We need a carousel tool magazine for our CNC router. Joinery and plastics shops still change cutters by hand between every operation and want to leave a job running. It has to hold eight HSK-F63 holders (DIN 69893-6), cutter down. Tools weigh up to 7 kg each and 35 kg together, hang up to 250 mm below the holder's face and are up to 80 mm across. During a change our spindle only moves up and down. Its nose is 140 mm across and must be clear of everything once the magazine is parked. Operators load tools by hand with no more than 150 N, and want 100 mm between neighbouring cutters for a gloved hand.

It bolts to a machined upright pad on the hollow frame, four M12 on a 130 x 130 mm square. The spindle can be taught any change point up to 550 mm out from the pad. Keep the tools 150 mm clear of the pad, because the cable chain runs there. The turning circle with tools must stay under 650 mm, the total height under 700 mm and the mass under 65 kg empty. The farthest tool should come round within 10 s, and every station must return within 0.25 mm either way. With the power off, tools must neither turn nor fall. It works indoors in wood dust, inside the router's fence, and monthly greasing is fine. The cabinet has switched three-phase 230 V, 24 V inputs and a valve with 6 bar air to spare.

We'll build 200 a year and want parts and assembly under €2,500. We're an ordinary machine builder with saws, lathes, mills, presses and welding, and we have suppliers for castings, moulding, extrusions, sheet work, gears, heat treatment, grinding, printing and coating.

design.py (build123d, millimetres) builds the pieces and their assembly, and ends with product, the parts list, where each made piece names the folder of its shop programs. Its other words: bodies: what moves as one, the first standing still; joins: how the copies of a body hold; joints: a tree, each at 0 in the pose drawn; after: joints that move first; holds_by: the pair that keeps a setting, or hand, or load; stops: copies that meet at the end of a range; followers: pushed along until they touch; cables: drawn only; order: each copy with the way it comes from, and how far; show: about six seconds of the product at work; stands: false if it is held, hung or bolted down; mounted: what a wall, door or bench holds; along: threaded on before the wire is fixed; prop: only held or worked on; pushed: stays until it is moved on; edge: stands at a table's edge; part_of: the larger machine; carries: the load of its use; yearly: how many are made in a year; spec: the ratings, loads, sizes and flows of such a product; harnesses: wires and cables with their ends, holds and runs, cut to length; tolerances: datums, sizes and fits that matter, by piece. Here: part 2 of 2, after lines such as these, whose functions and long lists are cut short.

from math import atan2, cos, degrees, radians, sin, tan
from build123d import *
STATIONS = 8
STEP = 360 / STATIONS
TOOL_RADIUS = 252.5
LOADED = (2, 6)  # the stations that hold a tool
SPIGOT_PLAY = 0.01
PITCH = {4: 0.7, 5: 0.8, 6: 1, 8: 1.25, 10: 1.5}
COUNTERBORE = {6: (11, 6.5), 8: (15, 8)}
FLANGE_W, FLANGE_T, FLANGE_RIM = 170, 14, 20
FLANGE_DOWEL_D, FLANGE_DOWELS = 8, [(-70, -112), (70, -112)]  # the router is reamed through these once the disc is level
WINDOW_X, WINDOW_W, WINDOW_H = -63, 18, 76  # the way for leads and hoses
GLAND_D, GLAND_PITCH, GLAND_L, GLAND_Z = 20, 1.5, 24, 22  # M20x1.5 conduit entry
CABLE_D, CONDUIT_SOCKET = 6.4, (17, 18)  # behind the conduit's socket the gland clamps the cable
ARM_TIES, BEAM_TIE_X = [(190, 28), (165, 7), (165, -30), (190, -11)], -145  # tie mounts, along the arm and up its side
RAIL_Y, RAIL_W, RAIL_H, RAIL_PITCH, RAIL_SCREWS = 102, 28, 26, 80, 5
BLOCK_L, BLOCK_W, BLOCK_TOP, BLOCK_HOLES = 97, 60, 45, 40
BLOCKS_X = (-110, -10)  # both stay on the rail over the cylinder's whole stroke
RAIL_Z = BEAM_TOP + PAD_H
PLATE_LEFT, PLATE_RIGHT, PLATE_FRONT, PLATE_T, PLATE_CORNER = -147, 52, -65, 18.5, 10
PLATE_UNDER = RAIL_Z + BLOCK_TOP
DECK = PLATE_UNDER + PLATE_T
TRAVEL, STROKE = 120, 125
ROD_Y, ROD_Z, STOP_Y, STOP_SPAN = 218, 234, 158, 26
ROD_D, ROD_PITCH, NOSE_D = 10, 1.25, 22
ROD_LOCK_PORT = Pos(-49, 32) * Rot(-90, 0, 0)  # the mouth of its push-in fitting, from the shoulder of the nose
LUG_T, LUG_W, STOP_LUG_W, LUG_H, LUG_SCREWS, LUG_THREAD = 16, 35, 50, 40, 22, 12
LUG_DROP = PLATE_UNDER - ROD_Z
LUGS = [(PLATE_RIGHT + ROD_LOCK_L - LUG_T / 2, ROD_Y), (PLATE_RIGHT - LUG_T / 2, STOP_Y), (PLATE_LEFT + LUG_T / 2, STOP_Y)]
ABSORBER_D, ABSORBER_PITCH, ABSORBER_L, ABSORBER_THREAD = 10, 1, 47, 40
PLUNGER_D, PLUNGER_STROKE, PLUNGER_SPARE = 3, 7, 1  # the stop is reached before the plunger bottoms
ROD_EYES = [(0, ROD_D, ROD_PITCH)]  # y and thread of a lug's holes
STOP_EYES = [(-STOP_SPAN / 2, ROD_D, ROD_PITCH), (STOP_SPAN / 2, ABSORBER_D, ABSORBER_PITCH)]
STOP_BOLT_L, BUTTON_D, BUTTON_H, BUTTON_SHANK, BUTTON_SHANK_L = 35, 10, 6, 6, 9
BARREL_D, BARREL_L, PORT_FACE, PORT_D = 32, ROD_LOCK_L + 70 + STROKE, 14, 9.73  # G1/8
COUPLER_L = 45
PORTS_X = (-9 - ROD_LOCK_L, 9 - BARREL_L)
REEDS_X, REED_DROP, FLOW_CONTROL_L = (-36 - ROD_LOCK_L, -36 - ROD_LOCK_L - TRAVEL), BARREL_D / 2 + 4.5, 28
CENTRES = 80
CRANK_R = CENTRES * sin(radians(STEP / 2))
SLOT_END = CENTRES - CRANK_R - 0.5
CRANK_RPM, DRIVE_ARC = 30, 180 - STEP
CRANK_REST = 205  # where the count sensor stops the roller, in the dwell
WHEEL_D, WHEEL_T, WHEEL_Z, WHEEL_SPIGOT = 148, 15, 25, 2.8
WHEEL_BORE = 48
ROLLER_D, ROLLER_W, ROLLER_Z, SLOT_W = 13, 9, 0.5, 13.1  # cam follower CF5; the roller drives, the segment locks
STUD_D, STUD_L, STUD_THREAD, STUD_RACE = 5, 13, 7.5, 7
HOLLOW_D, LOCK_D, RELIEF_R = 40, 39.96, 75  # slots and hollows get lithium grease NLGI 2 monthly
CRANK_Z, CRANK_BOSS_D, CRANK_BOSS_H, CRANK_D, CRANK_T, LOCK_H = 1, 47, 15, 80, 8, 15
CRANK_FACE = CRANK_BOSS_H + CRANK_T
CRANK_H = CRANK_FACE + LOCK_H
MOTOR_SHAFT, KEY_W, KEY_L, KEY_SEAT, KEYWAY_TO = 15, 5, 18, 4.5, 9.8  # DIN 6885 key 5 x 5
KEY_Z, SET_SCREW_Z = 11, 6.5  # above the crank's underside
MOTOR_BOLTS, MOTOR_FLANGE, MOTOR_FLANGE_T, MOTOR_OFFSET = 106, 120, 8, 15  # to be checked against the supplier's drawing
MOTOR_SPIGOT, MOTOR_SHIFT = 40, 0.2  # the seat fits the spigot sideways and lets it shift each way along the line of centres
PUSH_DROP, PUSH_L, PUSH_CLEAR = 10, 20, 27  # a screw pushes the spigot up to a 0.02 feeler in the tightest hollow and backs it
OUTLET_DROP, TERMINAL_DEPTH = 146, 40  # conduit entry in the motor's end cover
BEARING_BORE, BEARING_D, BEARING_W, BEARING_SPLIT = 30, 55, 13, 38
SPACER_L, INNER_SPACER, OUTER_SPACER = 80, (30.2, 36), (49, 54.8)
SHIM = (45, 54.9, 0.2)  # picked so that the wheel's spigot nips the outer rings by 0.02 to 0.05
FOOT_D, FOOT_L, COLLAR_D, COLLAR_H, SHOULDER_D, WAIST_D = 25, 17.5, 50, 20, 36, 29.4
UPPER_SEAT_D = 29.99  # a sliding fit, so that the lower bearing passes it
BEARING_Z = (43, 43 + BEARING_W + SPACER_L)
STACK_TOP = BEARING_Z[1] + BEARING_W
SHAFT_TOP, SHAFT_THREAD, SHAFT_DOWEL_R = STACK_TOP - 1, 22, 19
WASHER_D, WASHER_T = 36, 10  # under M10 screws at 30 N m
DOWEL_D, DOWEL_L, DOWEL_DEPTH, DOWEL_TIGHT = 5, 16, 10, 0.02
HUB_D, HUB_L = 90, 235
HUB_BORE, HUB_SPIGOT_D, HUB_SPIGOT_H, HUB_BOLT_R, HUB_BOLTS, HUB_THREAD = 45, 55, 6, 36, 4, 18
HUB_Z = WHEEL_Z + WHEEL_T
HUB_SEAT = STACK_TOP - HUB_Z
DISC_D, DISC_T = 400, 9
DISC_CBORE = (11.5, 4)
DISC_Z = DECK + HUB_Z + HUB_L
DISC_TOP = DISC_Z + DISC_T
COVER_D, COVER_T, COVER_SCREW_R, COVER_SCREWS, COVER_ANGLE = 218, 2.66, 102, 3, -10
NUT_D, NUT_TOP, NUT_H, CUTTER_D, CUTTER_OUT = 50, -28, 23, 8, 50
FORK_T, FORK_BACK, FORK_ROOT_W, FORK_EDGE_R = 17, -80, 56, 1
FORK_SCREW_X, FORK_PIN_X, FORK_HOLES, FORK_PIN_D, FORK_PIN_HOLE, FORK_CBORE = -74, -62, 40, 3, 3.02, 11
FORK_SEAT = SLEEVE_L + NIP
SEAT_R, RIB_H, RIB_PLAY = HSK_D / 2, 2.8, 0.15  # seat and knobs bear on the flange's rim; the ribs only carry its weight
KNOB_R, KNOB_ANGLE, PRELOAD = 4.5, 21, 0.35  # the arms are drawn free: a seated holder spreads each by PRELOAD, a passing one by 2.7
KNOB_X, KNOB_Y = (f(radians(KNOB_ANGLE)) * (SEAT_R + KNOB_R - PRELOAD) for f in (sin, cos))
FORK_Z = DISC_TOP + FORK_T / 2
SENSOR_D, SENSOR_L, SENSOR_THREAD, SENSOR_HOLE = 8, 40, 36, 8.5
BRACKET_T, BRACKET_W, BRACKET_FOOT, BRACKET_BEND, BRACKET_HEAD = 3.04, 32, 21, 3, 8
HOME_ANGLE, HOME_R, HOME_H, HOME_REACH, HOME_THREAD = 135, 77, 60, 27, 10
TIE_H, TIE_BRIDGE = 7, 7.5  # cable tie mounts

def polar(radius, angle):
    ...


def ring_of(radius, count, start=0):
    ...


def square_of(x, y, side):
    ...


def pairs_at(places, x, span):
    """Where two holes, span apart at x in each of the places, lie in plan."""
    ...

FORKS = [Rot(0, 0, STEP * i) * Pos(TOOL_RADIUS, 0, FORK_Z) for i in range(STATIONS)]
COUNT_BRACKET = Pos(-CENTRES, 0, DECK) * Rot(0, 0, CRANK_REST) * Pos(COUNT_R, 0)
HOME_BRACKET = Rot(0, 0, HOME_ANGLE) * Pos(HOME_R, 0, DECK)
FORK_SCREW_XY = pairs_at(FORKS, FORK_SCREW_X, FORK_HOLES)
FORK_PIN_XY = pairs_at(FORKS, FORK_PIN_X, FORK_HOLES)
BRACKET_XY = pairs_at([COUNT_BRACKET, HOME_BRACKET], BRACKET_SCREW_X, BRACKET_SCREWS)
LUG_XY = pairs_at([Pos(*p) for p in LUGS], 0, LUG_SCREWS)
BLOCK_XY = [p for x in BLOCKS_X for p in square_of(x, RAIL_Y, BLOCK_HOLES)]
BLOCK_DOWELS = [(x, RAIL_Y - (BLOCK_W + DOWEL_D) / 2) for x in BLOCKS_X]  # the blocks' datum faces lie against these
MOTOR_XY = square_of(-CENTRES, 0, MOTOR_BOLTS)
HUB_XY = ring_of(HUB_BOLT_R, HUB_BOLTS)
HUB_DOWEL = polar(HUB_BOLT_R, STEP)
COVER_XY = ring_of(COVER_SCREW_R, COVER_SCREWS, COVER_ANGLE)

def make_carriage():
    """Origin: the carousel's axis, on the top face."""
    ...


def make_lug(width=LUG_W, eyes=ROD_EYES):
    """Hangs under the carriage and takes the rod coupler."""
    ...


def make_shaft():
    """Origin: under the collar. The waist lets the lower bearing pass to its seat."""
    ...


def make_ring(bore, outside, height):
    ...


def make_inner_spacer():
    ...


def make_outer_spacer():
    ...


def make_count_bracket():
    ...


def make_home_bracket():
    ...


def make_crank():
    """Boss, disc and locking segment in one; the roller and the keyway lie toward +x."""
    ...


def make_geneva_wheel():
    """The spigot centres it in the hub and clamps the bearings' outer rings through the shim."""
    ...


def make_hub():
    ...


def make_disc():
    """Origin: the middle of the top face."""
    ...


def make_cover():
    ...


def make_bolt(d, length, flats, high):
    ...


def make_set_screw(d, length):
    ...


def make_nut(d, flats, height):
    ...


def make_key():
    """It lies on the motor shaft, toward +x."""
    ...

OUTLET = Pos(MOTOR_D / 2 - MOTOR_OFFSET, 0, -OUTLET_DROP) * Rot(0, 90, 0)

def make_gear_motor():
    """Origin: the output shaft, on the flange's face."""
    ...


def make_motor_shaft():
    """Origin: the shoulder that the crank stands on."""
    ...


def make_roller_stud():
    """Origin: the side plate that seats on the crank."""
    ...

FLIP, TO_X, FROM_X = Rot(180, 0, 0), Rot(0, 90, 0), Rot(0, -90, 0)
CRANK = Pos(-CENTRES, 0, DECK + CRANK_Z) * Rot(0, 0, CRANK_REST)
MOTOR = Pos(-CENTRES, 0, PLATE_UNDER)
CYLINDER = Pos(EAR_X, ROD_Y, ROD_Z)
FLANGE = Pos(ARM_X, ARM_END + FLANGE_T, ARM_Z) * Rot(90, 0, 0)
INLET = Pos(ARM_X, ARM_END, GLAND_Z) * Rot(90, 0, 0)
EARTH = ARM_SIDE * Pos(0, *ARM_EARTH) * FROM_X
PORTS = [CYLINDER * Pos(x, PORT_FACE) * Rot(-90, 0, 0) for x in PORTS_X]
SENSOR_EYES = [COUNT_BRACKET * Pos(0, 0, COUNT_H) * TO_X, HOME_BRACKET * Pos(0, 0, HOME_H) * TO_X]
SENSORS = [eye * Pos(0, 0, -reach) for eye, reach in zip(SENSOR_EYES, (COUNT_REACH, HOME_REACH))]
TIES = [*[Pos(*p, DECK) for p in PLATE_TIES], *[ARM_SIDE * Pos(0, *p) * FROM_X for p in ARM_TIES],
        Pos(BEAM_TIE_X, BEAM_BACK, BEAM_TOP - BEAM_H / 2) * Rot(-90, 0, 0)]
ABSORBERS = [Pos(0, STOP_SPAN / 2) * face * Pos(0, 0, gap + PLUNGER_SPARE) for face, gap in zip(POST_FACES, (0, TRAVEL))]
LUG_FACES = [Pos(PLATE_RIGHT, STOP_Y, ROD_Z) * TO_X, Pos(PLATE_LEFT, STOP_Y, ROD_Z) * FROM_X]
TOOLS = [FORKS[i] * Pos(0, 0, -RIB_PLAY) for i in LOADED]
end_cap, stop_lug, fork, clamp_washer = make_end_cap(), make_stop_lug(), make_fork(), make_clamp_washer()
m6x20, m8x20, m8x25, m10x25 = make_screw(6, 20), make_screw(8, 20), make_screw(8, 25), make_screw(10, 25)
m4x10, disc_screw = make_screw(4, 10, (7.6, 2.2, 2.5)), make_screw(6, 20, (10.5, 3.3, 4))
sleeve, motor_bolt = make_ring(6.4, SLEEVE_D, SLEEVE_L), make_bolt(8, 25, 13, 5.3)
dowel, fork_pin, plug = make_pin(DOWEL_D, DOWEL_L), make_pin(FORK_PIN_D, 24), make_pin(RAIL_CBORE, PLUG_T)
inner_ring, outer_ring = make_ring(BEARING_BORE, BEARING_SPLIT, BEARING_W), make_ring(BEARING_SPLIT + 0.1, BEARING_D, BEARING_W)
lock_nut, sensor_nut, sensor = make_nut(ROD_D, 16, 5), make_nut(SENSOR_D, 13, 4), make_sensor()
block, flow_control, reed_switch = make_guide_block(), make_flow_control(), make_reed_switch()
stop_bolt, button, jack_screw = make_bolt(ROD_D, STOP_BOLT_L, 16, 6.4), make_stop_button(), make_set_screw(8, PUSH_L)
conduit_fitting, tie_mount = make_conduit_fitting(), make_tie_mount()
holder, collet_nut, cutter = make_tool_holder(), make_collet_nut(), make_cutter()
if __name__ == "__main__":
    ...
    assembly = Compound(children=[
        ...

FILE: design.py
        *[Pos(0, STOP_SPAN / 2) * face * lock_nut for face in LUG_FACES],  # Absorber nut
        *[Location((x, RAIL_Y, RAIL_Z), turn) * block for x, turn in zip(BLOCKS_X, (180, 0))],  # Guide block
        Location((0, 0, DECK)) * make_carriage(),  # Carriage-1
        *[Location((*p, DECK - COUNTERBORE[8][1])) * m8x20 for p in BLOCK_XY],  # Block screw
        Location((*LUGS[0], PLATE_UNDER)) * make_lug(),  # Lug-1
        *[Location((*p, PLATE_UNDER)) * stop_lug for p in LUGS[1:]],  # Stop lug

        *[Location((*p, DECK - COUNTERBORE[6][1])) * m6x20 for p in LUG_XY],  # Lug screw
        MOTOR * make_gear_motor(),  # Gear motor-1
        CRANK * make_motor_shaft(),  # Motor shaft-1
        *[Location((*p, PLATE_UNDER - MOTOR_FLANGE_T)) * FLIP * motor_bolt for p in MOTOR_XY],  # Motor screw
        Location((-CENTRES - MOTOR_SPIGOT / 2 - PUSH_L, 0, DECK - PUSH_DROP)) * FROM_X * jack_screw,  # Push screw-1
        *[place * conduit_fitting for place in (MOTOR * OUTLET, INLET)],  # Conduit fitting
        CRANK * Pos(0, 0, KEY_Z) * make_key(),  # Key-1
        CRANK * make_crank(),  # Crank-1
        CRANK * Pos(CRANK_R, 0, CRANK_FACE) * make_roller_stud(),  # Roller stud-1
        CRANK * Pos(CRANK_R, 0, CRANK_FACE + ROLLER_Z) * make_ring(STUD_RACE + 0.06, ROLLER_D, ROLLER_W),  # Drive roller-1
        CRANK * Pos(CRANK_R, 0, CRANK_BOSS_H) * FLIP * make_nut(STUD_D, 8, 4.7),  # Roller nut-1
        CRANK * Pos(KEY_SEAT + KEY_W + 12, 0, SET_SCREW_Z) * TO_X * make_set_screw(6, 12),  # Set screw-1
        Location((0, 0, DECK)) * make_shaft(),  # Shaft-1
        Location((0, SHAFT_DOWEL_R, DECK - DOWEL_L / 2)) * dowel,  # Dowel-1
        *[Location((0, 0, z)) * clamp_washer for z in (PLATE_UNDER - WASHER_T, DECK + STACK_TOP)],  # Clamp washer
        Location((0, 0, PLATE_UNDER - WASHER_T)) * FLIP * m10x25,  # Shaft screw-1
        Location((0, 0, DECK + STACK_TOP + WASHER_T)) * m10x25,  # Shaft screw-2
        *[Location((0, 0, DECK + z)) * inner_ring for z in BEARING_Z],  # Bearing inner ring
        *[Location((0, 0, DECK + z)) * outer_ring for z in BEARING_Z],  # Bearing outer ring
        Location((0, 0, DECK + BEARING_Z[0] + BEARING_W)) * make_inner_spacer(),  # Inner spacer-1
        Location((0, 0, DECK + BEARING_Z[0] + BEARING_W)) * make_outer_spacer(),  # Outer spacer-1
        Location((0, 0, DECK + HUB_Z + WHEEL_SPIGOT)) * make_ring(*SHIM),  # Bearing shim-1
        Location((0, 0, DECK + HUB_Z)) * make_hub(),  # Hub-1
        Location((0, 0, DECK + WHEEL_Z)) * make_geneva_wheel(),  # Geneva wheel-1
        *[Location((*p, DECK + WHEEL_Z + COUNTERBORE[6][1])) * FLIP * m6x20 for p in HUB_XY],  # Wheel screw
        *[Location((*HUB_DOWEL, z - DOWEL_L / 2)) * dowel for z in (DECK + HUB_Z, DISC_Z)],  # Dowel
        *[Location((*p, PLATE_UNDER + DOWEL_DEPTH - DOWEL_L)) * dowel for p in BLOCK_DOWELS],  # Dowel
        Rot(0, 0, HOME_ANGLE) * Pos(HUB_D / 2, 0, DECK + HOME_H) * TO_X * make_bolt(6, 8, 10, 4),  # Home target-1
        COUNT_BRACKET * make_count_bracket(),  # Count bracket-1
        HOME_BRACKET * make_home_bracket(),  # Home bracket-1
        *[Location((*p, DECK + BRACKET_T)) * m4x10 for p in BRACKET_XY],  # Bracket screw
        *[place * sensor for place in SENSORS],  # Sensor
        *[eye * Pos(0, 0, z) * sensor_nut for eye in SENSOR_EYES for z in (-4, BRACKET_T)],  # Sensor nut
        *[place * tie_mount for place in TIES],  # Tie mount
        *[place * Pos(0, 0, 2) * m4x10 for place in TIES],  # Tie mount screw
        Location((0, 0, DISC_TOP)) * make_disc(),  # Disc-1
        *[Location((*p, DISC_TOP - DISC_CBORE[1])) * disc_screw for p in HUB_XY],  # Disc screw
        Location((0, 0, DISC_TOP)) * make_cover(),  # Cover-1
        *[Location((*p, DISC_TOP + COVER_T)) * m4x10 for p in COVER_XY],  # Cover screw
        *[place * fork for place in FORKS],  # Fork
        *[Location((*p, DISC_TOP)) * sleeve for p in FORK_SCREW_XY],  # Fork sleeve
        *[Location((*p, DISC_TOP + FORK_SEAT)) * m6x20 for p in FORK_SCREW_XY],  # Fork screw
        *[Location((*p, DISC_TOP - 8)) * fork_pin for p in FORK_PIN_XY],  # Fork pin
        *[place * holder for place in TOOLS],  # Tool holder
        *[place * Pos(0, 0, NUT_TOP) * collet_nut for place in TOOLS],  # Collet nut
        *[place * Pos(0, 0, NUT_TOP - NUT_H) * cutter for place in TOOLS],  # Cutter
    ])


def copies(name, last, first=1):
    return [f"{name}-{i}" for i in range(first, last + 1)]


def put(names, way, travel=40):
    return {"put": [names] if isinstance(names, str) else names, "from": list(way), "travel": travel}


def made(folder, material, finish):
    return {"folder": folder, "material": material, "finish": finish}


def thread(male, d, pitch, start, end):
    """A thread between two points, or between two heights on the z axis."""
    start, end = (p if isinstance(p, list) else [0, 0, p] for p in (start, end))
    return {"male": male, "d": d, "pitch": pitch, "from": start, "to": end}


def point(place, z=0):
    return list((place * Pos(0, 0, z)).position)


def axis(place, sign=1):
    return list(place.z_axis.direction * sign)


def tie(n, bundle):
    """A cable tie on the bridge of a mount, round a bundle of this diameter."""
    place = TIES[n - 1] * Pos(0, TIE_BRIDGE)
    return {"tie": f"Tie mount-{n}", "at": point(place, TIE_H + bundle / 2), "along": list(place.y_axis.direction)}


def onward(n, aside=0):
    """Where the bundle from a tie on the arm has passed the flange's window, on its way into the router."""
    return {"by": "open", "at": point(FLANGE * Pos(WINDOW_X + aside, 0.9 * ARM_TIES[n - 4][1]), -11), "out": FRONT}


def lug_threads(eyes):
    return [thread(False, d, pitch, [-LUG_T / 2, y, -LUG_DROP], [LUG_T / 2, y, -LUG_DROP]) for y, d, pitch in eyes]


def index_step(n, parts=27):
    """Turn n of the crank, from rest to rest, with the angles that its roller gives the wheel."""
    poses = [(0, 0)]
    for i in range(parts + 1):
        angle = DRIVE_ARC * (i / parts - 0.5)
        x, y = polar(CRANK_R, angle)
        poses.append((360 - CRANK_REST + angle, STEP / 2 + degrees(atan2(y, CENTRES - x))))
    poses.append((360, STEP))
    return [{"move": {"crank": 360 * n + crank, "index": -STEP * n - wheel}, "seconds": (crank - before) / (6 * CRANK_RPM), "steady": True}
            for (before, _), (crank, wheel) in zip(poses, poses[1:])]


ABOVE, BELOW, RIGHT, LEFT, BACK, FRONT = [0, 0, 1], [0, 0, -1], [1, 0, 0], [-1, 0, 0], [0, 1, 0], [0, -1, 0]
S235, ALUMINIUM, ALLOY, PAINT = "mild steel S235", "aluminium 6061-T6", "alloy steel 42CrMo4", "#c4c5bb paint"
GEAR_MOTOR = "flange gear motor with brake, three-phase 230 V 60 W, two-pole, 1:90, 30 rpm, 15 N m"
CAM_FOLLOWER = "stud cam follower CF5, 13 x 9, crowned, sealed, greased for life"
ABSORBER = "hydraulic shock absorber M10x1, stroke 7, 5.9 J, self-compensating, spring return"
BEARING = "BEARING 6006 2RS, sealed on both sides, greased for life"
AIR_CYLINDER = ("air cylinder ISO 6432 25 x 125, double acting, adjustable cushions, magnetic piston, flat rear cap, "
                "with spring-closed rod lock that holds 300 N, push-in 6")
TOOL = "HSK-F63 collet chuck, complete with ER32 nut, collet and 8 mm router bit"
WELDED = ["End cap-1", "End cap-2", "Rail pad-1", "Arm plate-1", "Cylinder ear-1", "Stop post-1"]

product = {
    "name": "Carousel tool magazine for a CNC router",
    "yearly": 200,
    "part_of": "CNC router",
    "stands": False,
    "mounted": ["Flange-1"],
    "pieces": {
        "Beam": made("beam", S235, PAINT),
        "End cap": made("end_cap", S235, PAINT),
        "Rail pad": made("rail_pad", S235, PAINT),
        "Arm plate": made("arm_plate", S235, PAINT),
        "Arm": made("arm", S235, PAINT),
        "Flange": made("flange", S235, PAINT),
        "Cylinder ear": made("cylinder_ear", S235, PAINT),
        "Stop post": made("stop_post", S235, PAINT),
        "Carriage": made("carriage", S235, "zinc steel"),
        "Lug": {**made("lug", S235, "blackened steel"), "threads": lug_threads(ROD_EYES)},
        "Stop lug": {**made("stop_lug", S235, "blackened steel"), "threads": lug_threads(STOP_EYES)},
        "Shaft": made("shaft", "steel C45", "blackened steel"),
        "Inner spacer": made("inner_spacer", S235, "steel"),
        "Outer spacer": made("outer_spacer", S235, "steel"),
        "Clamp washer": made("clamp_washer", "steel C45", "blackened steel"),
        "Count bracket": made("count_bracket", "structural steel S355", "black paint"),
        "Home bracket": made("home_bracket", "structural steel S355", "black paint"),
        "Crank": made("crank", ALLOY, "steel"),
        "Geneva wheel": made("geneva_wheel", ALLOY, "steel"),
        "Hub": made("hub", ALUMINIUM, "aluminium"),
        "Disc": made("disc", S235, "blackened steel"),
        "Cover": made("cover", "steel DC01", "#1f5aa8 paint"),
        "Fork": made("fork", "acetal (POM)", "white plastic"),
        "Guide rail": {"bought": "profile guide rail size 30 x 340", "finish": "steel", "material": "steel", "grams": 1500},
        "Guide block": {"bought": "linear guide ball block, square, size 30, sealed, with grease nipple", "finish": "steel", "material": "steel", "grams": 880,
                        "threads": [thread(False, 8, PITCH[8], [*p, BLOCK_TOP], [*p, BLOCK_TOP - 10]) for p in square_of(0, 0, BLOCK_HOLES)]},
        "Rail plug": {"bought": "rail hole cap 14", "finish": "#1d6b45 plastic", "material": "PA6", "grams": 0.5},
        "Gear motor": {"bought": GEAR_MOTOR, "finish": "dark grey paint", "material": "aluminium", "grams": 3400,
                       "threads": [thread(False, GLAND_D, GLAND_PITCH, point(OUTLET), point(OUTLET, -14))]},
        "Motor shaft": {"bought": GEAR_MOTOR, "finish": "steel", "material": "steel", "grams": 150},
        "Key": {"bought": "parallel key DIN 6885 A 5x5x18", "finish": "steel", "material": "steel", "grams": 3},
        "Air cylinder": {"bought": AIR_CYLINDER, "finish": "aluminium", "material": "aluminium", "grams": 510,
                         "threads": [thread(True, NOSE_D, 1.5, [0, 0, 0], [22, 0, 0]),
                                     *[thread(False, PORT_D, 0.907, [x, PORT_FACE, 0], [x, PORT_FACE - 8.5, 0]) for x in PORTS_X]]},
        "Piston rod": {"bought": AIR_CYLINDER, "finish": "chrome", "material": "steel", "grams": 167,
                       "threads": [thread(True, ROD_D, ROD_PITCH, 0, 22)]},
        "Cylinder nut": {"bought": "cylinder mounting nut M22x1.5", "finish": "zinc steel", "material": "steel", "grams": 16,
                         "threads": [thread(False, NOSE_D, 1.5, 0, 8)]},
        "Rod coupler": {"bought": "floating joint M10x1.25", "finish": "blackened steel", "material": "steel", "grams": 120,
                        "threads": [thread(True, ROD_D, ROD_PITCH, 0, 20), thread(False, ROD_D, ROD_PITCH, -COUPLER_L, 12 - COUPLER_L)]},
        "Stop bolt": {"bought": "stop bolt M10x1.25 x 35, tip hardened to 50 HRC", "finish": "blackened steel", "material": "steel", "grams": 32,
                      "threads": [thread(True, ROD_D, ROD_PITCH, 0, -STOP_BOLT_L)]},
        "Stop button": {"bought": "rest button DIN 6321 A 10 x 6, hardened and ground", "finish": "steel", "material": "steel", "grams": 6},
        "Shock absorber": {"bought": ABSORBER, "finish": "blackened steel", "material": "steel", "grams": 22,
                           "threads": [thread(True, ABSORBER_D, ABSORBER_PITCH, 0, ABSORBER_THREAD)]},
        "Absorber plunger": {"bought": ABSORBER, "finish": "chrome", "material": "steel", "grams": 1},
        "Roller stud": {"bought": CAM_FOLLOWER, "finish": "steel", "material": "steel", "grams": 5,
                        "threads": [thread(True, STUD_D, PITCH[STUD_D], STUD_THREAD - STUD_L, -STUD_L)]},
        "Drive roller": {"bought": CAM_FOLLOWER, "finish": "steel", "material": "steel", "grams": 6},
        "Flow control": {"bought": "one-way flow control G1/8, push-in 6", "finish": "nickel", "material": "brass", "grams": 22,
                         "threads": [thread(True, PORT_D, 0.907, 0, -6)]},
        "Reed switch": {"bought": "cylinder reed switch 24 V with band clamp and lead", "finish": "black plastic", "material": "PA6", "grams": 12},
        "Sensor": {"bought": "inductive proximity sensor M8x1, flush, 24 V PNP, 2 mm range, with LED and lead", "finish": "nickel",
                   "material": "brass", "grams": 15, "threads": [thread(True, SENSOR_D, 1, 0, SENSOR_THREAD)]},
        "Conduit fitting": {"bought": "conduit gland M20x1.5 with strain relief for cable of 5 to 8", "finish": "black plastic",
                            "material": "PA6", "grams": 14, "threads": [thread(True, GLAND_D, GLAND_PITCH, 0, -10)]},
        "Tie mount": {"bought": "screw-on cable tie mount", "finish": "black plastic", "material": "PA6", "grams": 2},
        "Bearing inner ring": {"bought": BEARING},
        "Bearing outer ring": {"bought": BEARING},
        "Bearing shim": {"bought": "shim ring DIN 988 45x55, 0.1 to 0.5 to suit", "finish": "steel", "material": "steel", "grams": 1},
        "Rail screw": {"bought": "ISO4762 M8x25"},
        "Motor screw": {"bought": "ISO4017 M8x25 with thread lock"},  # a spanner reaches them between beam and carriage
        "Block screw": {"bought": "ISO4762 M8x20"},
        "Shaft screw": {"bought": "ISO4762 M10x25 with thread lock"},
        "Lug screw": {"bought": "ISO4762 M6x20 with thread lock"},
        "Wheel screw": {"bought": "ISO4762 M6x20 with thread lock"},
        "Fork screw": {"bought": "ISO4762 M6x20 with thread lock", "finish": "blackened steel"},
        "Home target": {"bought": "ISO4017 M6x8 with thread lock"},
        "Disc screw": {"bought": "ISO7380 M6x20 with thread lock"},
        "Cover screw": {"bought": "ISO7380 M4x10 with thread lock", "finish": "zinc steel"},
        "Bracket screw": {"bought": "ISO7380 M4x10 with thread lock", "finish": "blackened steel"},
        "Tie mount screw": {"bought": "ISO7380 M4x10"},
        "Set screw": {"bought": "ISO4026 M6x12 with thread lock"},
        "Jack screw": {"bought": "ISO4026 M8x20 with thread lock"},
        "Push screw": {"bought": "ISO4026 M8x20 with thread lock"},
        "Earth screw": {"bought": "ISO4762 M5x6 with locking ribs under the head", "finish": "zinc steel"},
        "Lock nut": {"bought": "ISO4035 M10x1.25", "finish": "blackened steel"},
        "Absorber nut": {"bought": "ISO4035 M10x1"},
        "Roller nut": {"bought": "ISO4032 M5 with thread lock"},
        "Sensor nut": {"bought": "ISO4035 M8x1"},
        "Dowel": {"bought": "ISO2338 5x16"},
        "Fork sleeve": {"bought": "compression limiter sleeve 8 x 6.4 x 11, split", "finish": "zinc steel", "material": "steel", "grams": 1.5},
        "Fork pin": {"bought": "ISO2338 3x24", "finish": "blackened steel"},
        "Tool holder": {"bought": TOOL, "prop": True, "finish": "steel", "inside": "blackened steel", "material": "steel", "grams": 950},
        "Collet nut": {"bought": TOOL, "prop": True, "finish": "blackened steel", "material": "steel", "grams": 150},
        "Cutter": {"bought": TOOL, "prop": True, "finish": "steel", "material": "steel", "grams": 22},
    },
    "bodies": {
        "beam": ["Beam-1"],
        "carriage": ["Carriage-1", *copies("Guide block", 2), *copies("Block screw", 8), "Dowel-4", "Dowel-5",
                     "Lug-1", *copies("Stop lug", 2), *copies("Lug screw", 6), *copies("Shock absorber", 2), *copies("Absorber nut", 2),
                     "Piston rod-1", "Rod coupler-1", *copies("Lock nut", 4), *copies("Stop bolt", 2),
                     "Gear motor-1", *copies("Motor screw", 4), "Push screw-1", "Conduit fitting-1",
                     "Shaft-1", "Dowel-1", *copies("Clamp washer", 2), *copies("Shaft screw", 2), *copies("Bearing inner ring", 2), "Inner spacer-1",
                     "Count bracket-1", "Home bracket-1", *copies("Bracket screw", 4), *copies("Sensor", 2), *copies("Sensor nut", 4),
                     *copies("Tie mount", 3), *copies("Tie mount screw", 3)],
        "rear plunger": ["Absorber plunger-1"],
        "front plunger": ["Absorber plunger-2"],
        "crank": ["Crank-1", "Roller stud-1", "Roller nut-1", "Motor shaft-1", "Key-1", "Set screw-1"],
        "roller": ["Drive roller-1"],
        "carousel": ["Hub-1", *copies("Bearing outer ring", 2), "Outer spacer-1", "Geneva wheel-1", *copies("Wheel screw", HUB_BOLTS),
                     "Bearing shim-1", "Dowel-2", "Dowel-3", "Home target-1", "Disc-1", *copies("Disc screw", HUB_BOLTS),
                     "Cover-1", *copies("Cover screw", COVER_SCREWS),
                     *copies("Fork", STATIONS), *copies("Fork screw", 2 * STATIONS), *copies("Fork pin", 2 * STATIONS),
                     *copies("Fork sleeve", 2 * STATIONS), *copies("Tool holder", 2), *copies("Collet nut", 2), *copies("Cutter", 2)],
    },
    "joins": [
        *[[name, "Beam-1", "weld"] for name in WELDED], ["Arm-1", "Arm plate-1", "weld"], ["Flange-1", "Arm-1", "weld"],  # MIG fillets
        *[[name, "Guide rail-1", "press"] for name in copies("Rail plug", RAIL_SCREWS)],
        *[[name, "Air cylinder-1", "clamp"] for name in copies("Reed switch", 2)],
        *[[name, "Disc-1", "press"] for name in copies("Fork pin", 2 * STATIONS)],
        *[[f"Fork sleeve-{i + 1}", f"Fork-{i // 2 + 1}", "press"] for i in range(2 * STATIONS)],
        *[[name, "Stop post-1", "press"] for name in copies("Stop button", 2)],
        *[[f"Dowel-{n}", "Carriage-1", "press"] for n in (1, 4, 5)], ["Dowel-2", "Hub-1", "press"], ["Dowel-3", "Hub-1", "press"],
        *[[f"Tool holder-{n}", f"Fork-{i + 1}", "snap"] for n, i in enumerate(LOADED, 1)],
    ],
    "joints": [
        {"name": "slide", "type": "slide", "on": "beam", "moves": "carriage", "at": [0, RAIL_Y, RAIL_Z + RAIL_H / 2], "axis": RIGHT,
         "range": [0, TRAVEL], "holds_by": ["Air cylinder-1", "Piston rod-1"]},
        {"name": "crank", "type": "hinge", "on": "carriage", "moves": "crank", "at": [-CENTRES, 0, DECK], "axis": ABOVE,
         "holds_by": ["Gear motor-1", "Motor shaft-1"]},
        {"name": "index", "type": "hinge", "on": "carriage", "moves": "carousel", "at": [0, 0, DECK + BEARING_Z[0]], "axis": ABOVE,
         "holds_by": ["Crank-1", "Geneva wheel-1"]},
        {"name": "roller", "type": "hinge", "on": "crank", "moves": "roller", "at": point(CRANK * Pos(CRANK_R, 0), CRANK_FACE), "axis": ABOVE},
        {"name": "rear plunger", "type": "slide", "on": "carriage", "moves": "rear plunger", "at": point(ABSORBERS[0]), "axis": RIGHT,
         "range": [PLUNGER_SPARE - PLUNGER_STROKE, 0]},
        {"name": "front plunger", "type": "slide", "on": "carriage", "moves": "front plunger", "at": point(ABSORBERS[1]), "axis": LEFT,
         "range": [0, PLUNGER_STROKE - PLUNGER_SPARE]},
    ],
    # With the flow controls set to 0.1 m/s, 72 kg and the cylinder's thrust put 2.1 J into an absorber
    "stops": [{"joint": "slide", "at": 0, "between": ["Stop bolt-1", "Stop button-1"]},
              {"joint": "slide", "at": TRAVEL, "between": ["Stop bolt-2", "Stop button-2"]}],
    "followers": [{"joint": "index", "between": ["Geneva wheel-1", "Drive roller-1"], "pushed": True},
                  {"joint": "rear plunger", "between": ["Absorber plunger-1", "Stop post-1"], "toward": -1},
                  {"joint": "front plunger", "between": ["Absorber plunger-2", "Stop post-1"], "toward": -1}],
    "order": [
        put("Beam-1", ABOVE), put("End cap-1", LEFT), put("End cap-2", RIGHT), put("Rail pad-1", ABOVE), put("Stop post-1", ABOVE),
        put("Cylinder ear-1", BACK), put("Arm plate-1", BACK), put("Arm-1", BACK), put("Flange-1", BACK),
        put(copies("Jack screw", 4), FRONT), put("Stop button-1", RIGHT), put("Stop button-2", LEFT),
        put("Guide rail-1", ABOVE), put(copies("Rail screw", RAIL_SCREWS), ABOVE), put(copies("Rail plug", RAIL_SCREWS), ABOVE),
        put(copies("Guide block", 2), LEFT, 240),
        put(copies("Tie mount", 7, 4), LEFT), put(copies("Tie mount screw", 7, 4), LEFT), put("Earth screw-1", LEFT),
        put("Tie mount-8", BACK), put("Tie mount screw-8", BACK), put("Conduit fitting-2", FRONT),
        put(["Air cylinder-1", "Piston rod-1"], LEFT, 70), put("Cylinder nut-1", RIGHT, 60), put("Lock nut-1", RIGHT),
        put("Rod coupler-1", RIGHT), put("Lock nut-2", RIGHT), put("Lug-1", RIGHT),
        put(copies("Reed switch", 2), LEFT, 180), put(copies("Flow control", 2), BACK),
        {"group": "carriage", "steps": [
            put("Carriage-1", ABOVE), put(copies("Dowel", 5, 4), BELOW), put(copies("Stop lug", 2), BELOW), put(copies("Lug screw", 6, 3), ABOVE),
            put("Dowel-1", ABOVE), put("Shaft-1", ABOVE), put("Clamp washer-1", BELOW), put("Shaft screw-1", BELOW),
            put(["Gear motor-1", "Motor shaft-1"], BELOW, 60), put(copies("Motor screw", 4), BELOW),
            put("Conduit fitting-1", axis(OUTLET)), put("Key-1", axis(CRANK * TO_X), 10),
            {"group": "crank", "steps": [put("Crank-1", ABOVE), put(["Roller stud-1", "Drive roller-1"], ABOVE), put("Roller nut-1", BELOW)]},
            put("@crank", ABOVE), put("Set screw-1", axis(CRANK * TO_X)),
            {"group": "hub", "steps": [
                put("Hub-1", ABOVE), put(["Bearing inner ring-2", "Bearing outer ring-2"], BELOW, 120),
                put("Outer spacer-1", BELOW, 110), put("Inner spacer-1", BELOW, 110),
                put(["Bearing inner ring-1", "Bearing outer ring-1"], BELOW), put("Bearing shim-1", BELOW),
                put("Dowel-2", BELOW), put("Dowel-3", ABOVE),
                put("Geneva wheel-1", BELOW), put(copies("Wheel screw", HUB_BOLTS), BELOW), put("Home target-1", axis(SENSORS[1]))]},
            # The hub is pushed on by its inner rings; then, on the bench, the motor is set and its screws are tightened
            put("@hub", ABOVE, 140), put("Clamp washer-2", ABOVE, 150), put("Shaft screw-2", ABOVE, 170), put("Push screw-1", LEFT, 60)]},
        put("@carriage", ABOVE, 180), put(copies("Block screw", 8), ABOVE), put(copies("Lug screw", 2), ABOVE),
        *[step for n, end, way, back in ((1, "rear", RIGHT, LEFT), (2, "front", LEFT, RIGHT)) for step in (
            {"group": f"{end} stop", "steps": [put(f"Stop bolt-{n}", way), put(f"Lock nut-{n + 2}", back)]}, put(f"@{end} stop", way),
            put([f"Shock absorber-{n}", f"Absorber plunger-{n}"], way, 50), put(f"Absorber nut-{n}", way))],
        *[step for n, name in ((1, "Count bracket"), (2, "Home bracket")) for step in (
            {"group": name, "steps": [put(f"{name}-1", ABOVE), put(f"Sensor-{n}", axis(SENSORS[n - 1])),
                                      put(f"Sensor nut-{2 * n - 1}", axis(SENSORS[n - 1], -1)), put(f"Sensor nut-{2 * n}", axis(SENSORS[n - 1]))]},
            put(f"@{name}", ABOVE))],
        put(copies("Bracket screw", 4), ABOVE), put(copies("Tie mount", 3), ABOVE), put(copies("Tie mount screw", 3), ABOVE),
        put("Disc-1", ABOVE), put(copies("Disc screw", HUB_BOLTS), ABOVE), put(copies("Fork pin", 2 * STATIONS), ABOVE),
        put(copies("Fork", STATIONS), ABOVE), put(copies("Fork sleeve", 2 * STATIONS), ABOVE), put(copies("Fork screw", 2 * STATIONS), ABOVE),
        put("Cover-1", ABOVE), put(copies("Cover screw", COVER_SCREWS), ABOVE),
        *[put([f"Tool holder-{n}", f"Collet nut-{n}", f"Cutter-{n}"], axis(FORKS[i] * TO_X), 70) for n, i in enumerate(LOADED, 1)],
    ],
    # Motor breaker, reversing contactors, fused 24 V supply and the 5/2 air valve belong to the router;
    # the rod lock's hose takes its air ahead of that valve
    "harnesses": [
        {"name": "Motor", "after": "Tie mount screw-1",
         "ends": {"motor": {"on": "Gear motor-1", "by": "screw", "at": point(MOTOR * OUTLET, -TERMINAL_DEPTH), "out": axis(OUTLET),
                            "row": ABOVE, "pitch": 3.5, "fitted_in_place": True},
                  "router": {"by": "open", "at": point(INLET, -25), "out": FRONT}},
         "holds": {f"{end} {what}": {"by": f"Conduit fitting-{n}", "at": point(place, z), "along": axis(place, sign)}
                   for end, n, place, sign in (("outlet", 1, MOTOR * OUTLET, 1), ("inlet", 2, INLET, -1))
                   for what, z in (("clamp", -2), ("socket", GLAND_L - 10))},
         "runs": [["motor", 36, "outlet clamp", 16, "outlet socket"],
                  {"via": ["outlet socket", 556, [45, 55, 80], [115, 230, 25], "inlet socket"], "cover": "conduit 13"},
                  ["inlet socket", 16, "inlet clamp", 23, "router"]],
         "cables": [{"kind": "4x0.75 flex cable", "d": CABLE_D, "from": "router", "to": "motor",
                     "cores": [["U", "1", "1", "brown", 0.45], ["V", "2", "2", "black", 0.45], ["W", "3", "3", "grey", 0.45],
                               ["PE", "4", "4", "green-yellow", 0]]}]},
        {"name": "Frame earth", "after": "Tie mount screw-1",
         "ends": {"frame": {"on": "Earth screw-1", "by": "ring M5", "at": point(EARTH), "out": BACK, "row": LEFT}, "router": onward(7)},
         "holds": {"arm": tie(7, 4.2)},
         "runs": [["frame", 58, "arm"], ["arm", 91, "router"]],
         "wires": [["PE", "frame.1", "router.1", "4 mm2 green-yellow"]]},
        {"name": "Sensors", "after": "Tie mount screw-1",
         "ends": {**{end: {"on": f"Sensor-{i + 1}", "by": "lead", "at": point(SENSORS[i], SENSOR_L), "out": axis(SENSORS[i])}
                     for i, end in enumerate(("count", "home"))}, "count input": onward(4, -2.5), "home input": onward(4, 2.5)},
         "holds": {"edge": tie(1, 3.5), "deck": tie(2, 7), "rear": tie(3, 8), "arm": tie(4, 8)},
         "runs": [["count", 105, "edge"], ["edge", 128, "deck"], ["home", 130, "deck"], ["deck", 67, "rear"],
                  {"via": ["rear", 325, "arm"], "cover": "spiral"}, ["arm", 91, "count input"], ["arm", 91, "home input"]],
         "cables": [{"kind": "3x0.14 flex cable", "d": 3.5, "from": end, "to": f"{end} input",
                     "cores": [["+24V", "1", "1", "brown", 0.03], ["0V", "3", "3", "blue", 0.03], [end.upper(), "4", "4", "black", 0.01]]}
                    for end in ("count", "home")]},
        {"name": "End switches", "after": "Tie mount screw-1",
         "ends": {"ahead": {"on": "Reed switch-1", "by": "lead", "at": point(CYLINDER * Pos(REEDS_X[0] - 12, 0), -REED_DROP), "out": LEFT},
                  "back": {"on": "Reed switch-2", "by": "lead", "at": point(CYLINDER * Pos(REEDS_X[1] + 12, 0), -REED_DROP), "out": RIGHT},
                  "router": onward(6)},
         "holds": {"beam": tie(8, 6), "arm": tie(6, 6)},
         "runs": [["ahead", 80, "beam"], ["back", 90, "beam"], ["beam", 330, [-60, 260, 112], "arm"], ["arm", 116, "router"]],
         "cables": [{"kind": "2x0.14 cable", "d": 3, "from": end, "to": "router",
                     "cores": [["+24V", "1", f"{n}", "brown", 0.01], [end.upper(), "4", f"{n + 1}", "blue", 0.01]]}
                    for end, n in (("ahead", 1), ("back", 3))]},
        {"name": "Air", "after": "Tie mount screw-1",
         "ends": {**{end: {"on": f"Flow control-{i + 1}", "by": "fitting", "at": point(PORTS[i], FLOW_CONTROL_L), "out": BACK}
                     for i, end in enumerate(("retract", "advance"))},
                  "lock": {"on": "Air cylinder-1", "by": "fitting", "at": point(CYLINDER * ROD_LOCK_PORT), "out": BACK}, "valve": onward(5)},
         "holds": {"pair": {"at": [-25, 305, 198], "along": [0.8, 0.4, -0.45]}, "arm": tie(5, 13)},
         "runs": [["retract", 79, "pair"], ["advance", 255, "pair"], ["lock", 78, "pair"], {"via": ["pair", 150, "arm"], "cover": "ties"}, ["arm", 116, "valve"]],
         "cables": [{"kind": "PU hose 6x4", "d": 6, "from": "valve", "to": end} for end in ("retract", "advance", "lock")]},
    ],
    "tolerances": {
        "Hub": {"general": "ISO 2768-mK", "datums": [[HUB_D / 2 - 2, 0, 0], [BEARING_D / 2, 0, BEARING_W]],
                "features": [*[{"at": [BEARING_D / 2, 0, z - HUB_Z + BEARING_W / 2], "size": "H7", "ra": 0.8} for z in BEARING_Z],
                             {"at": [HUB_BORE / 2 + 2, 0, HUB_SEAT], "place": 0.05},
                             {"at": [(HUB_SPIGOT_D - SPIGOT_PLAY) / 2, 0, HUB_L + 2], "size": "h7", "position": 0.05},
                             *[{"at": [*HUB_DOWEL, z], "size": "H7", "position": 0.03} for z in (DOWEL_DEPTH / 2, HUB_L - DOWEL_DEPTH / 2)]]},
        "Geneva wheel": {"general": "ISO 2768-mK", "datums": [[HUB_D / 2, 0, WHEEL_T], [(BEARING_D - SPIGOT_PLAY) / 2, 0, WHEEL_T + 1]],
                         "features": [{"at": [(BEARING_D - SPIGOT_PLAY) / 2, 0, WHEEL_T + 1], "size": "js5"},
                                      {"at": [*HUB_DOWEL, WHEEL_T / 2], "size": "H9", "position": 0.03},
                                      {"at": [WHEEL_BORE / 2 + 2, 0, WHEEL_T + WHEEL_SPIGOT], "place": 0.05},
                                      *[{"at": [*p, WHEEL_T / 2], "size": "H5", "position": 0.01, "ra": 0.4}
                                        for p in ring_of(CENTRES - HOLLOW_D / 2, STATIONS)],
                                      *[{"at": [*p, WHEEL_T / 2], "place": 0.02, "ra": 1.6}
                                        for p in pairs_at(PolarLocations(SLOT_END, STATIONS, STEP / 2), ROLLER_D, SLOT_W)]]},
        "Shaft": {"general": "ISO 2768-mK", "datums": [[COLLAR_D / 2 - 2, 0, 0], [(FOOT_D - SPIGOT_PLAY) / 2, 0, -FOOT_L / 2]],
                  "features": [{"at": [(FOOT_D - SPIGOT_PLAY) / 2, 0, -FOOT_L / 2], "size": "h7"},
                               *[{"at": [d / 2, 0, z + BEARING_W / 2], "size": size, "ra": 0.4}
                                 for d, z, size in zip((BEARING_BORE, UPPER_SEAT_D), BEARING_Z, ("js5", "h5"))]]},
        "Crank": {"general": "ISO 2768-mK", "datums": [[-CRANK_BOSS_D / 4, 0, 0], [-MOTOR_SHAFT / 2, 0, KEY_Z]],
                  "features": [{"at": [-MOTOR_SHAFT / 2, 0, KEY_Z], "size": "H7"},
                               *[{"at": [KEYWAY_TO - 1, y, CRANK_BOSS_H], "place": 0.008} for y in (-KEY_W / 2, KEY_W / 2)],  # JS9
                               {"at": [-LOCK_D / 2, 0, CRANK_H - LOCK_H / 2], "size": "h5", "position": 0.01, "ra": 0.4},
                               {"at": [CRANK_R, 0, CRANK_FACE - CRANK_T / 2], "size": "H7", "position": 0.03}]},
        "Carriage": {"general": "ISO 2768-mK", "datums": [[COLLAR_D / 2 - 2, 0, 0], [FOOT_D / 2, 0, -PLATE_T / 2]],
                     "features": [{"at": [FOOT_D / 2, 0, -PLATE_T / 2], "size": "H7"},
                                  {"at": [MOTOR_SHIFT + MOTOR_SPIGOT / 2 - CENTRES, 0, -PLATE_T / 2], "size": "H7", "position": 0.03},
                                  *[{"at": [*p, -PLATE_T / 2], "size": "H7", "position": 0.03} for p in [(0, SHAFT_DOWEL_R), *BLOCK_DOWELS]]]},
        "Disc": {"general": "ISO 2768-mK", "datums": [[HUB_D / 2, 0, -DISC_T], [HUB_SPIGOT_D / 2, 0, -DISC_T / 2], [*HUB_DOWEL, -DISC_T / 2]],
                 "features": [{"at": [HUB_SPIGOT_D / 2, 0, -DISC_T / 2], "size": "H7"},
                              {"at": [*HUB_DOWEL, -DISC_T / 2], "size": "H8", "position": 0.03},
                              *[{"at": [*p, -DISC_T / 2], "size": "H7", "position": 0.05} for p in FORK_PIN_XY]]},
        "Fork": {"general": "ISO 2768-fK", "datums": [[FORK_PIN_X, 0, -FORK_T / 2], *[[FORK_PIN_X, y, 0] for y in (-FORK_HOLES / 2, FORK_HOLES / 2)]],
                 "features": [*[{"at": [FORK_PIN_X, y, 0], "size": "H9", "position": 0.03} for y in (-FORK_HOLES / 2, FORK_HOLES / 2)],
                              {"at": [*polar(SEAT_R, 150), FORK_T / 2 - 2], "size": "JS9", "position": 0.08},
                              *[{"at": [KNOB_X, hand * (KNOB_Y - KNOB_R), FORK_T / 2 - 2], "size": "js10", "position": 0.08} for hand in (-1, 1)]]},
        "Flange": {"general": "ISO 2768-mK", "datums": [[0, 0, 0], *[[*p, FLANGE_T / 2] for p in FLANGE_DOWELS]],
                   "features": [{"at": [*p, FLANGE_T / 2], "size": "H7"} for p in FLANGE_DOWELS]},
        **{name: {"general": "ISO 2768-mK", "datums": [[sum(sizes) / 4, 0, 0]], "features": [{"at": [sum(sizes) / 4, 0, SPACER_L], "place": 0.01}]}
           for name, sizes in (("Inner spacer", INNER_SPACER), ("Outer spacer", OUTER_SPACER))},
    },
    "carries": [{"on": ["Fork-1"], "newtons": 80}],  # 8 kg in a station, 40 kg in all
    "spec": {"volts": 230, "watts": 60, "rpm": 2700, "use": "indoor machine",  # rpm: the rotor's
             # 19.3 N m is the peak that 40 kg of tools ask while they speed up, with 8.6 at the crank; it is no steady load
             "work": [{"drive": "crank", "by": "motor", "out": "index", "travel": STEP, "newtons": 19300, "rated": 15000},
                      {"drive": "slide", "by": "fluid", "out": "slide", "travel": TRAVEL, "newtons": 150, "rated": 245}],
             "loads": [{"on": "Fork-1", "newtons": 150, "way": LEFT, "at": [TOOL_RADIUS - SEAT_R, 0, FORK_Z]},
                       {"on": "Fork-1", "newtons": 80, "way": BELOW, "at": [TOOL_RADIUS, 0, FORK_Z]}],
             "mates": [["Rail pad-1", "rail bed 30"], ["Guide rail-1", "rail 30"], ["Carriage-1", "square block 30 table"],
                       ["Crank-1", "keyed hub 15"], ["Shaft-1", "shaft seat 6006"], ["Hub-1", "housing seat 6006"],
                       ["Cylinder ear-1", "mini bracket 25"], ["Count bracket-1", "sensor bracket M8"],
                       ["Home bracket-1", "sensor bracket M8"]]},
    "show": [{"move": {"slide": TRAVEL}, "seconds": 1.2}, *index_step(0), *index_step(1), {"move": {"slide": 0}, "seconds": 1.2}],
}
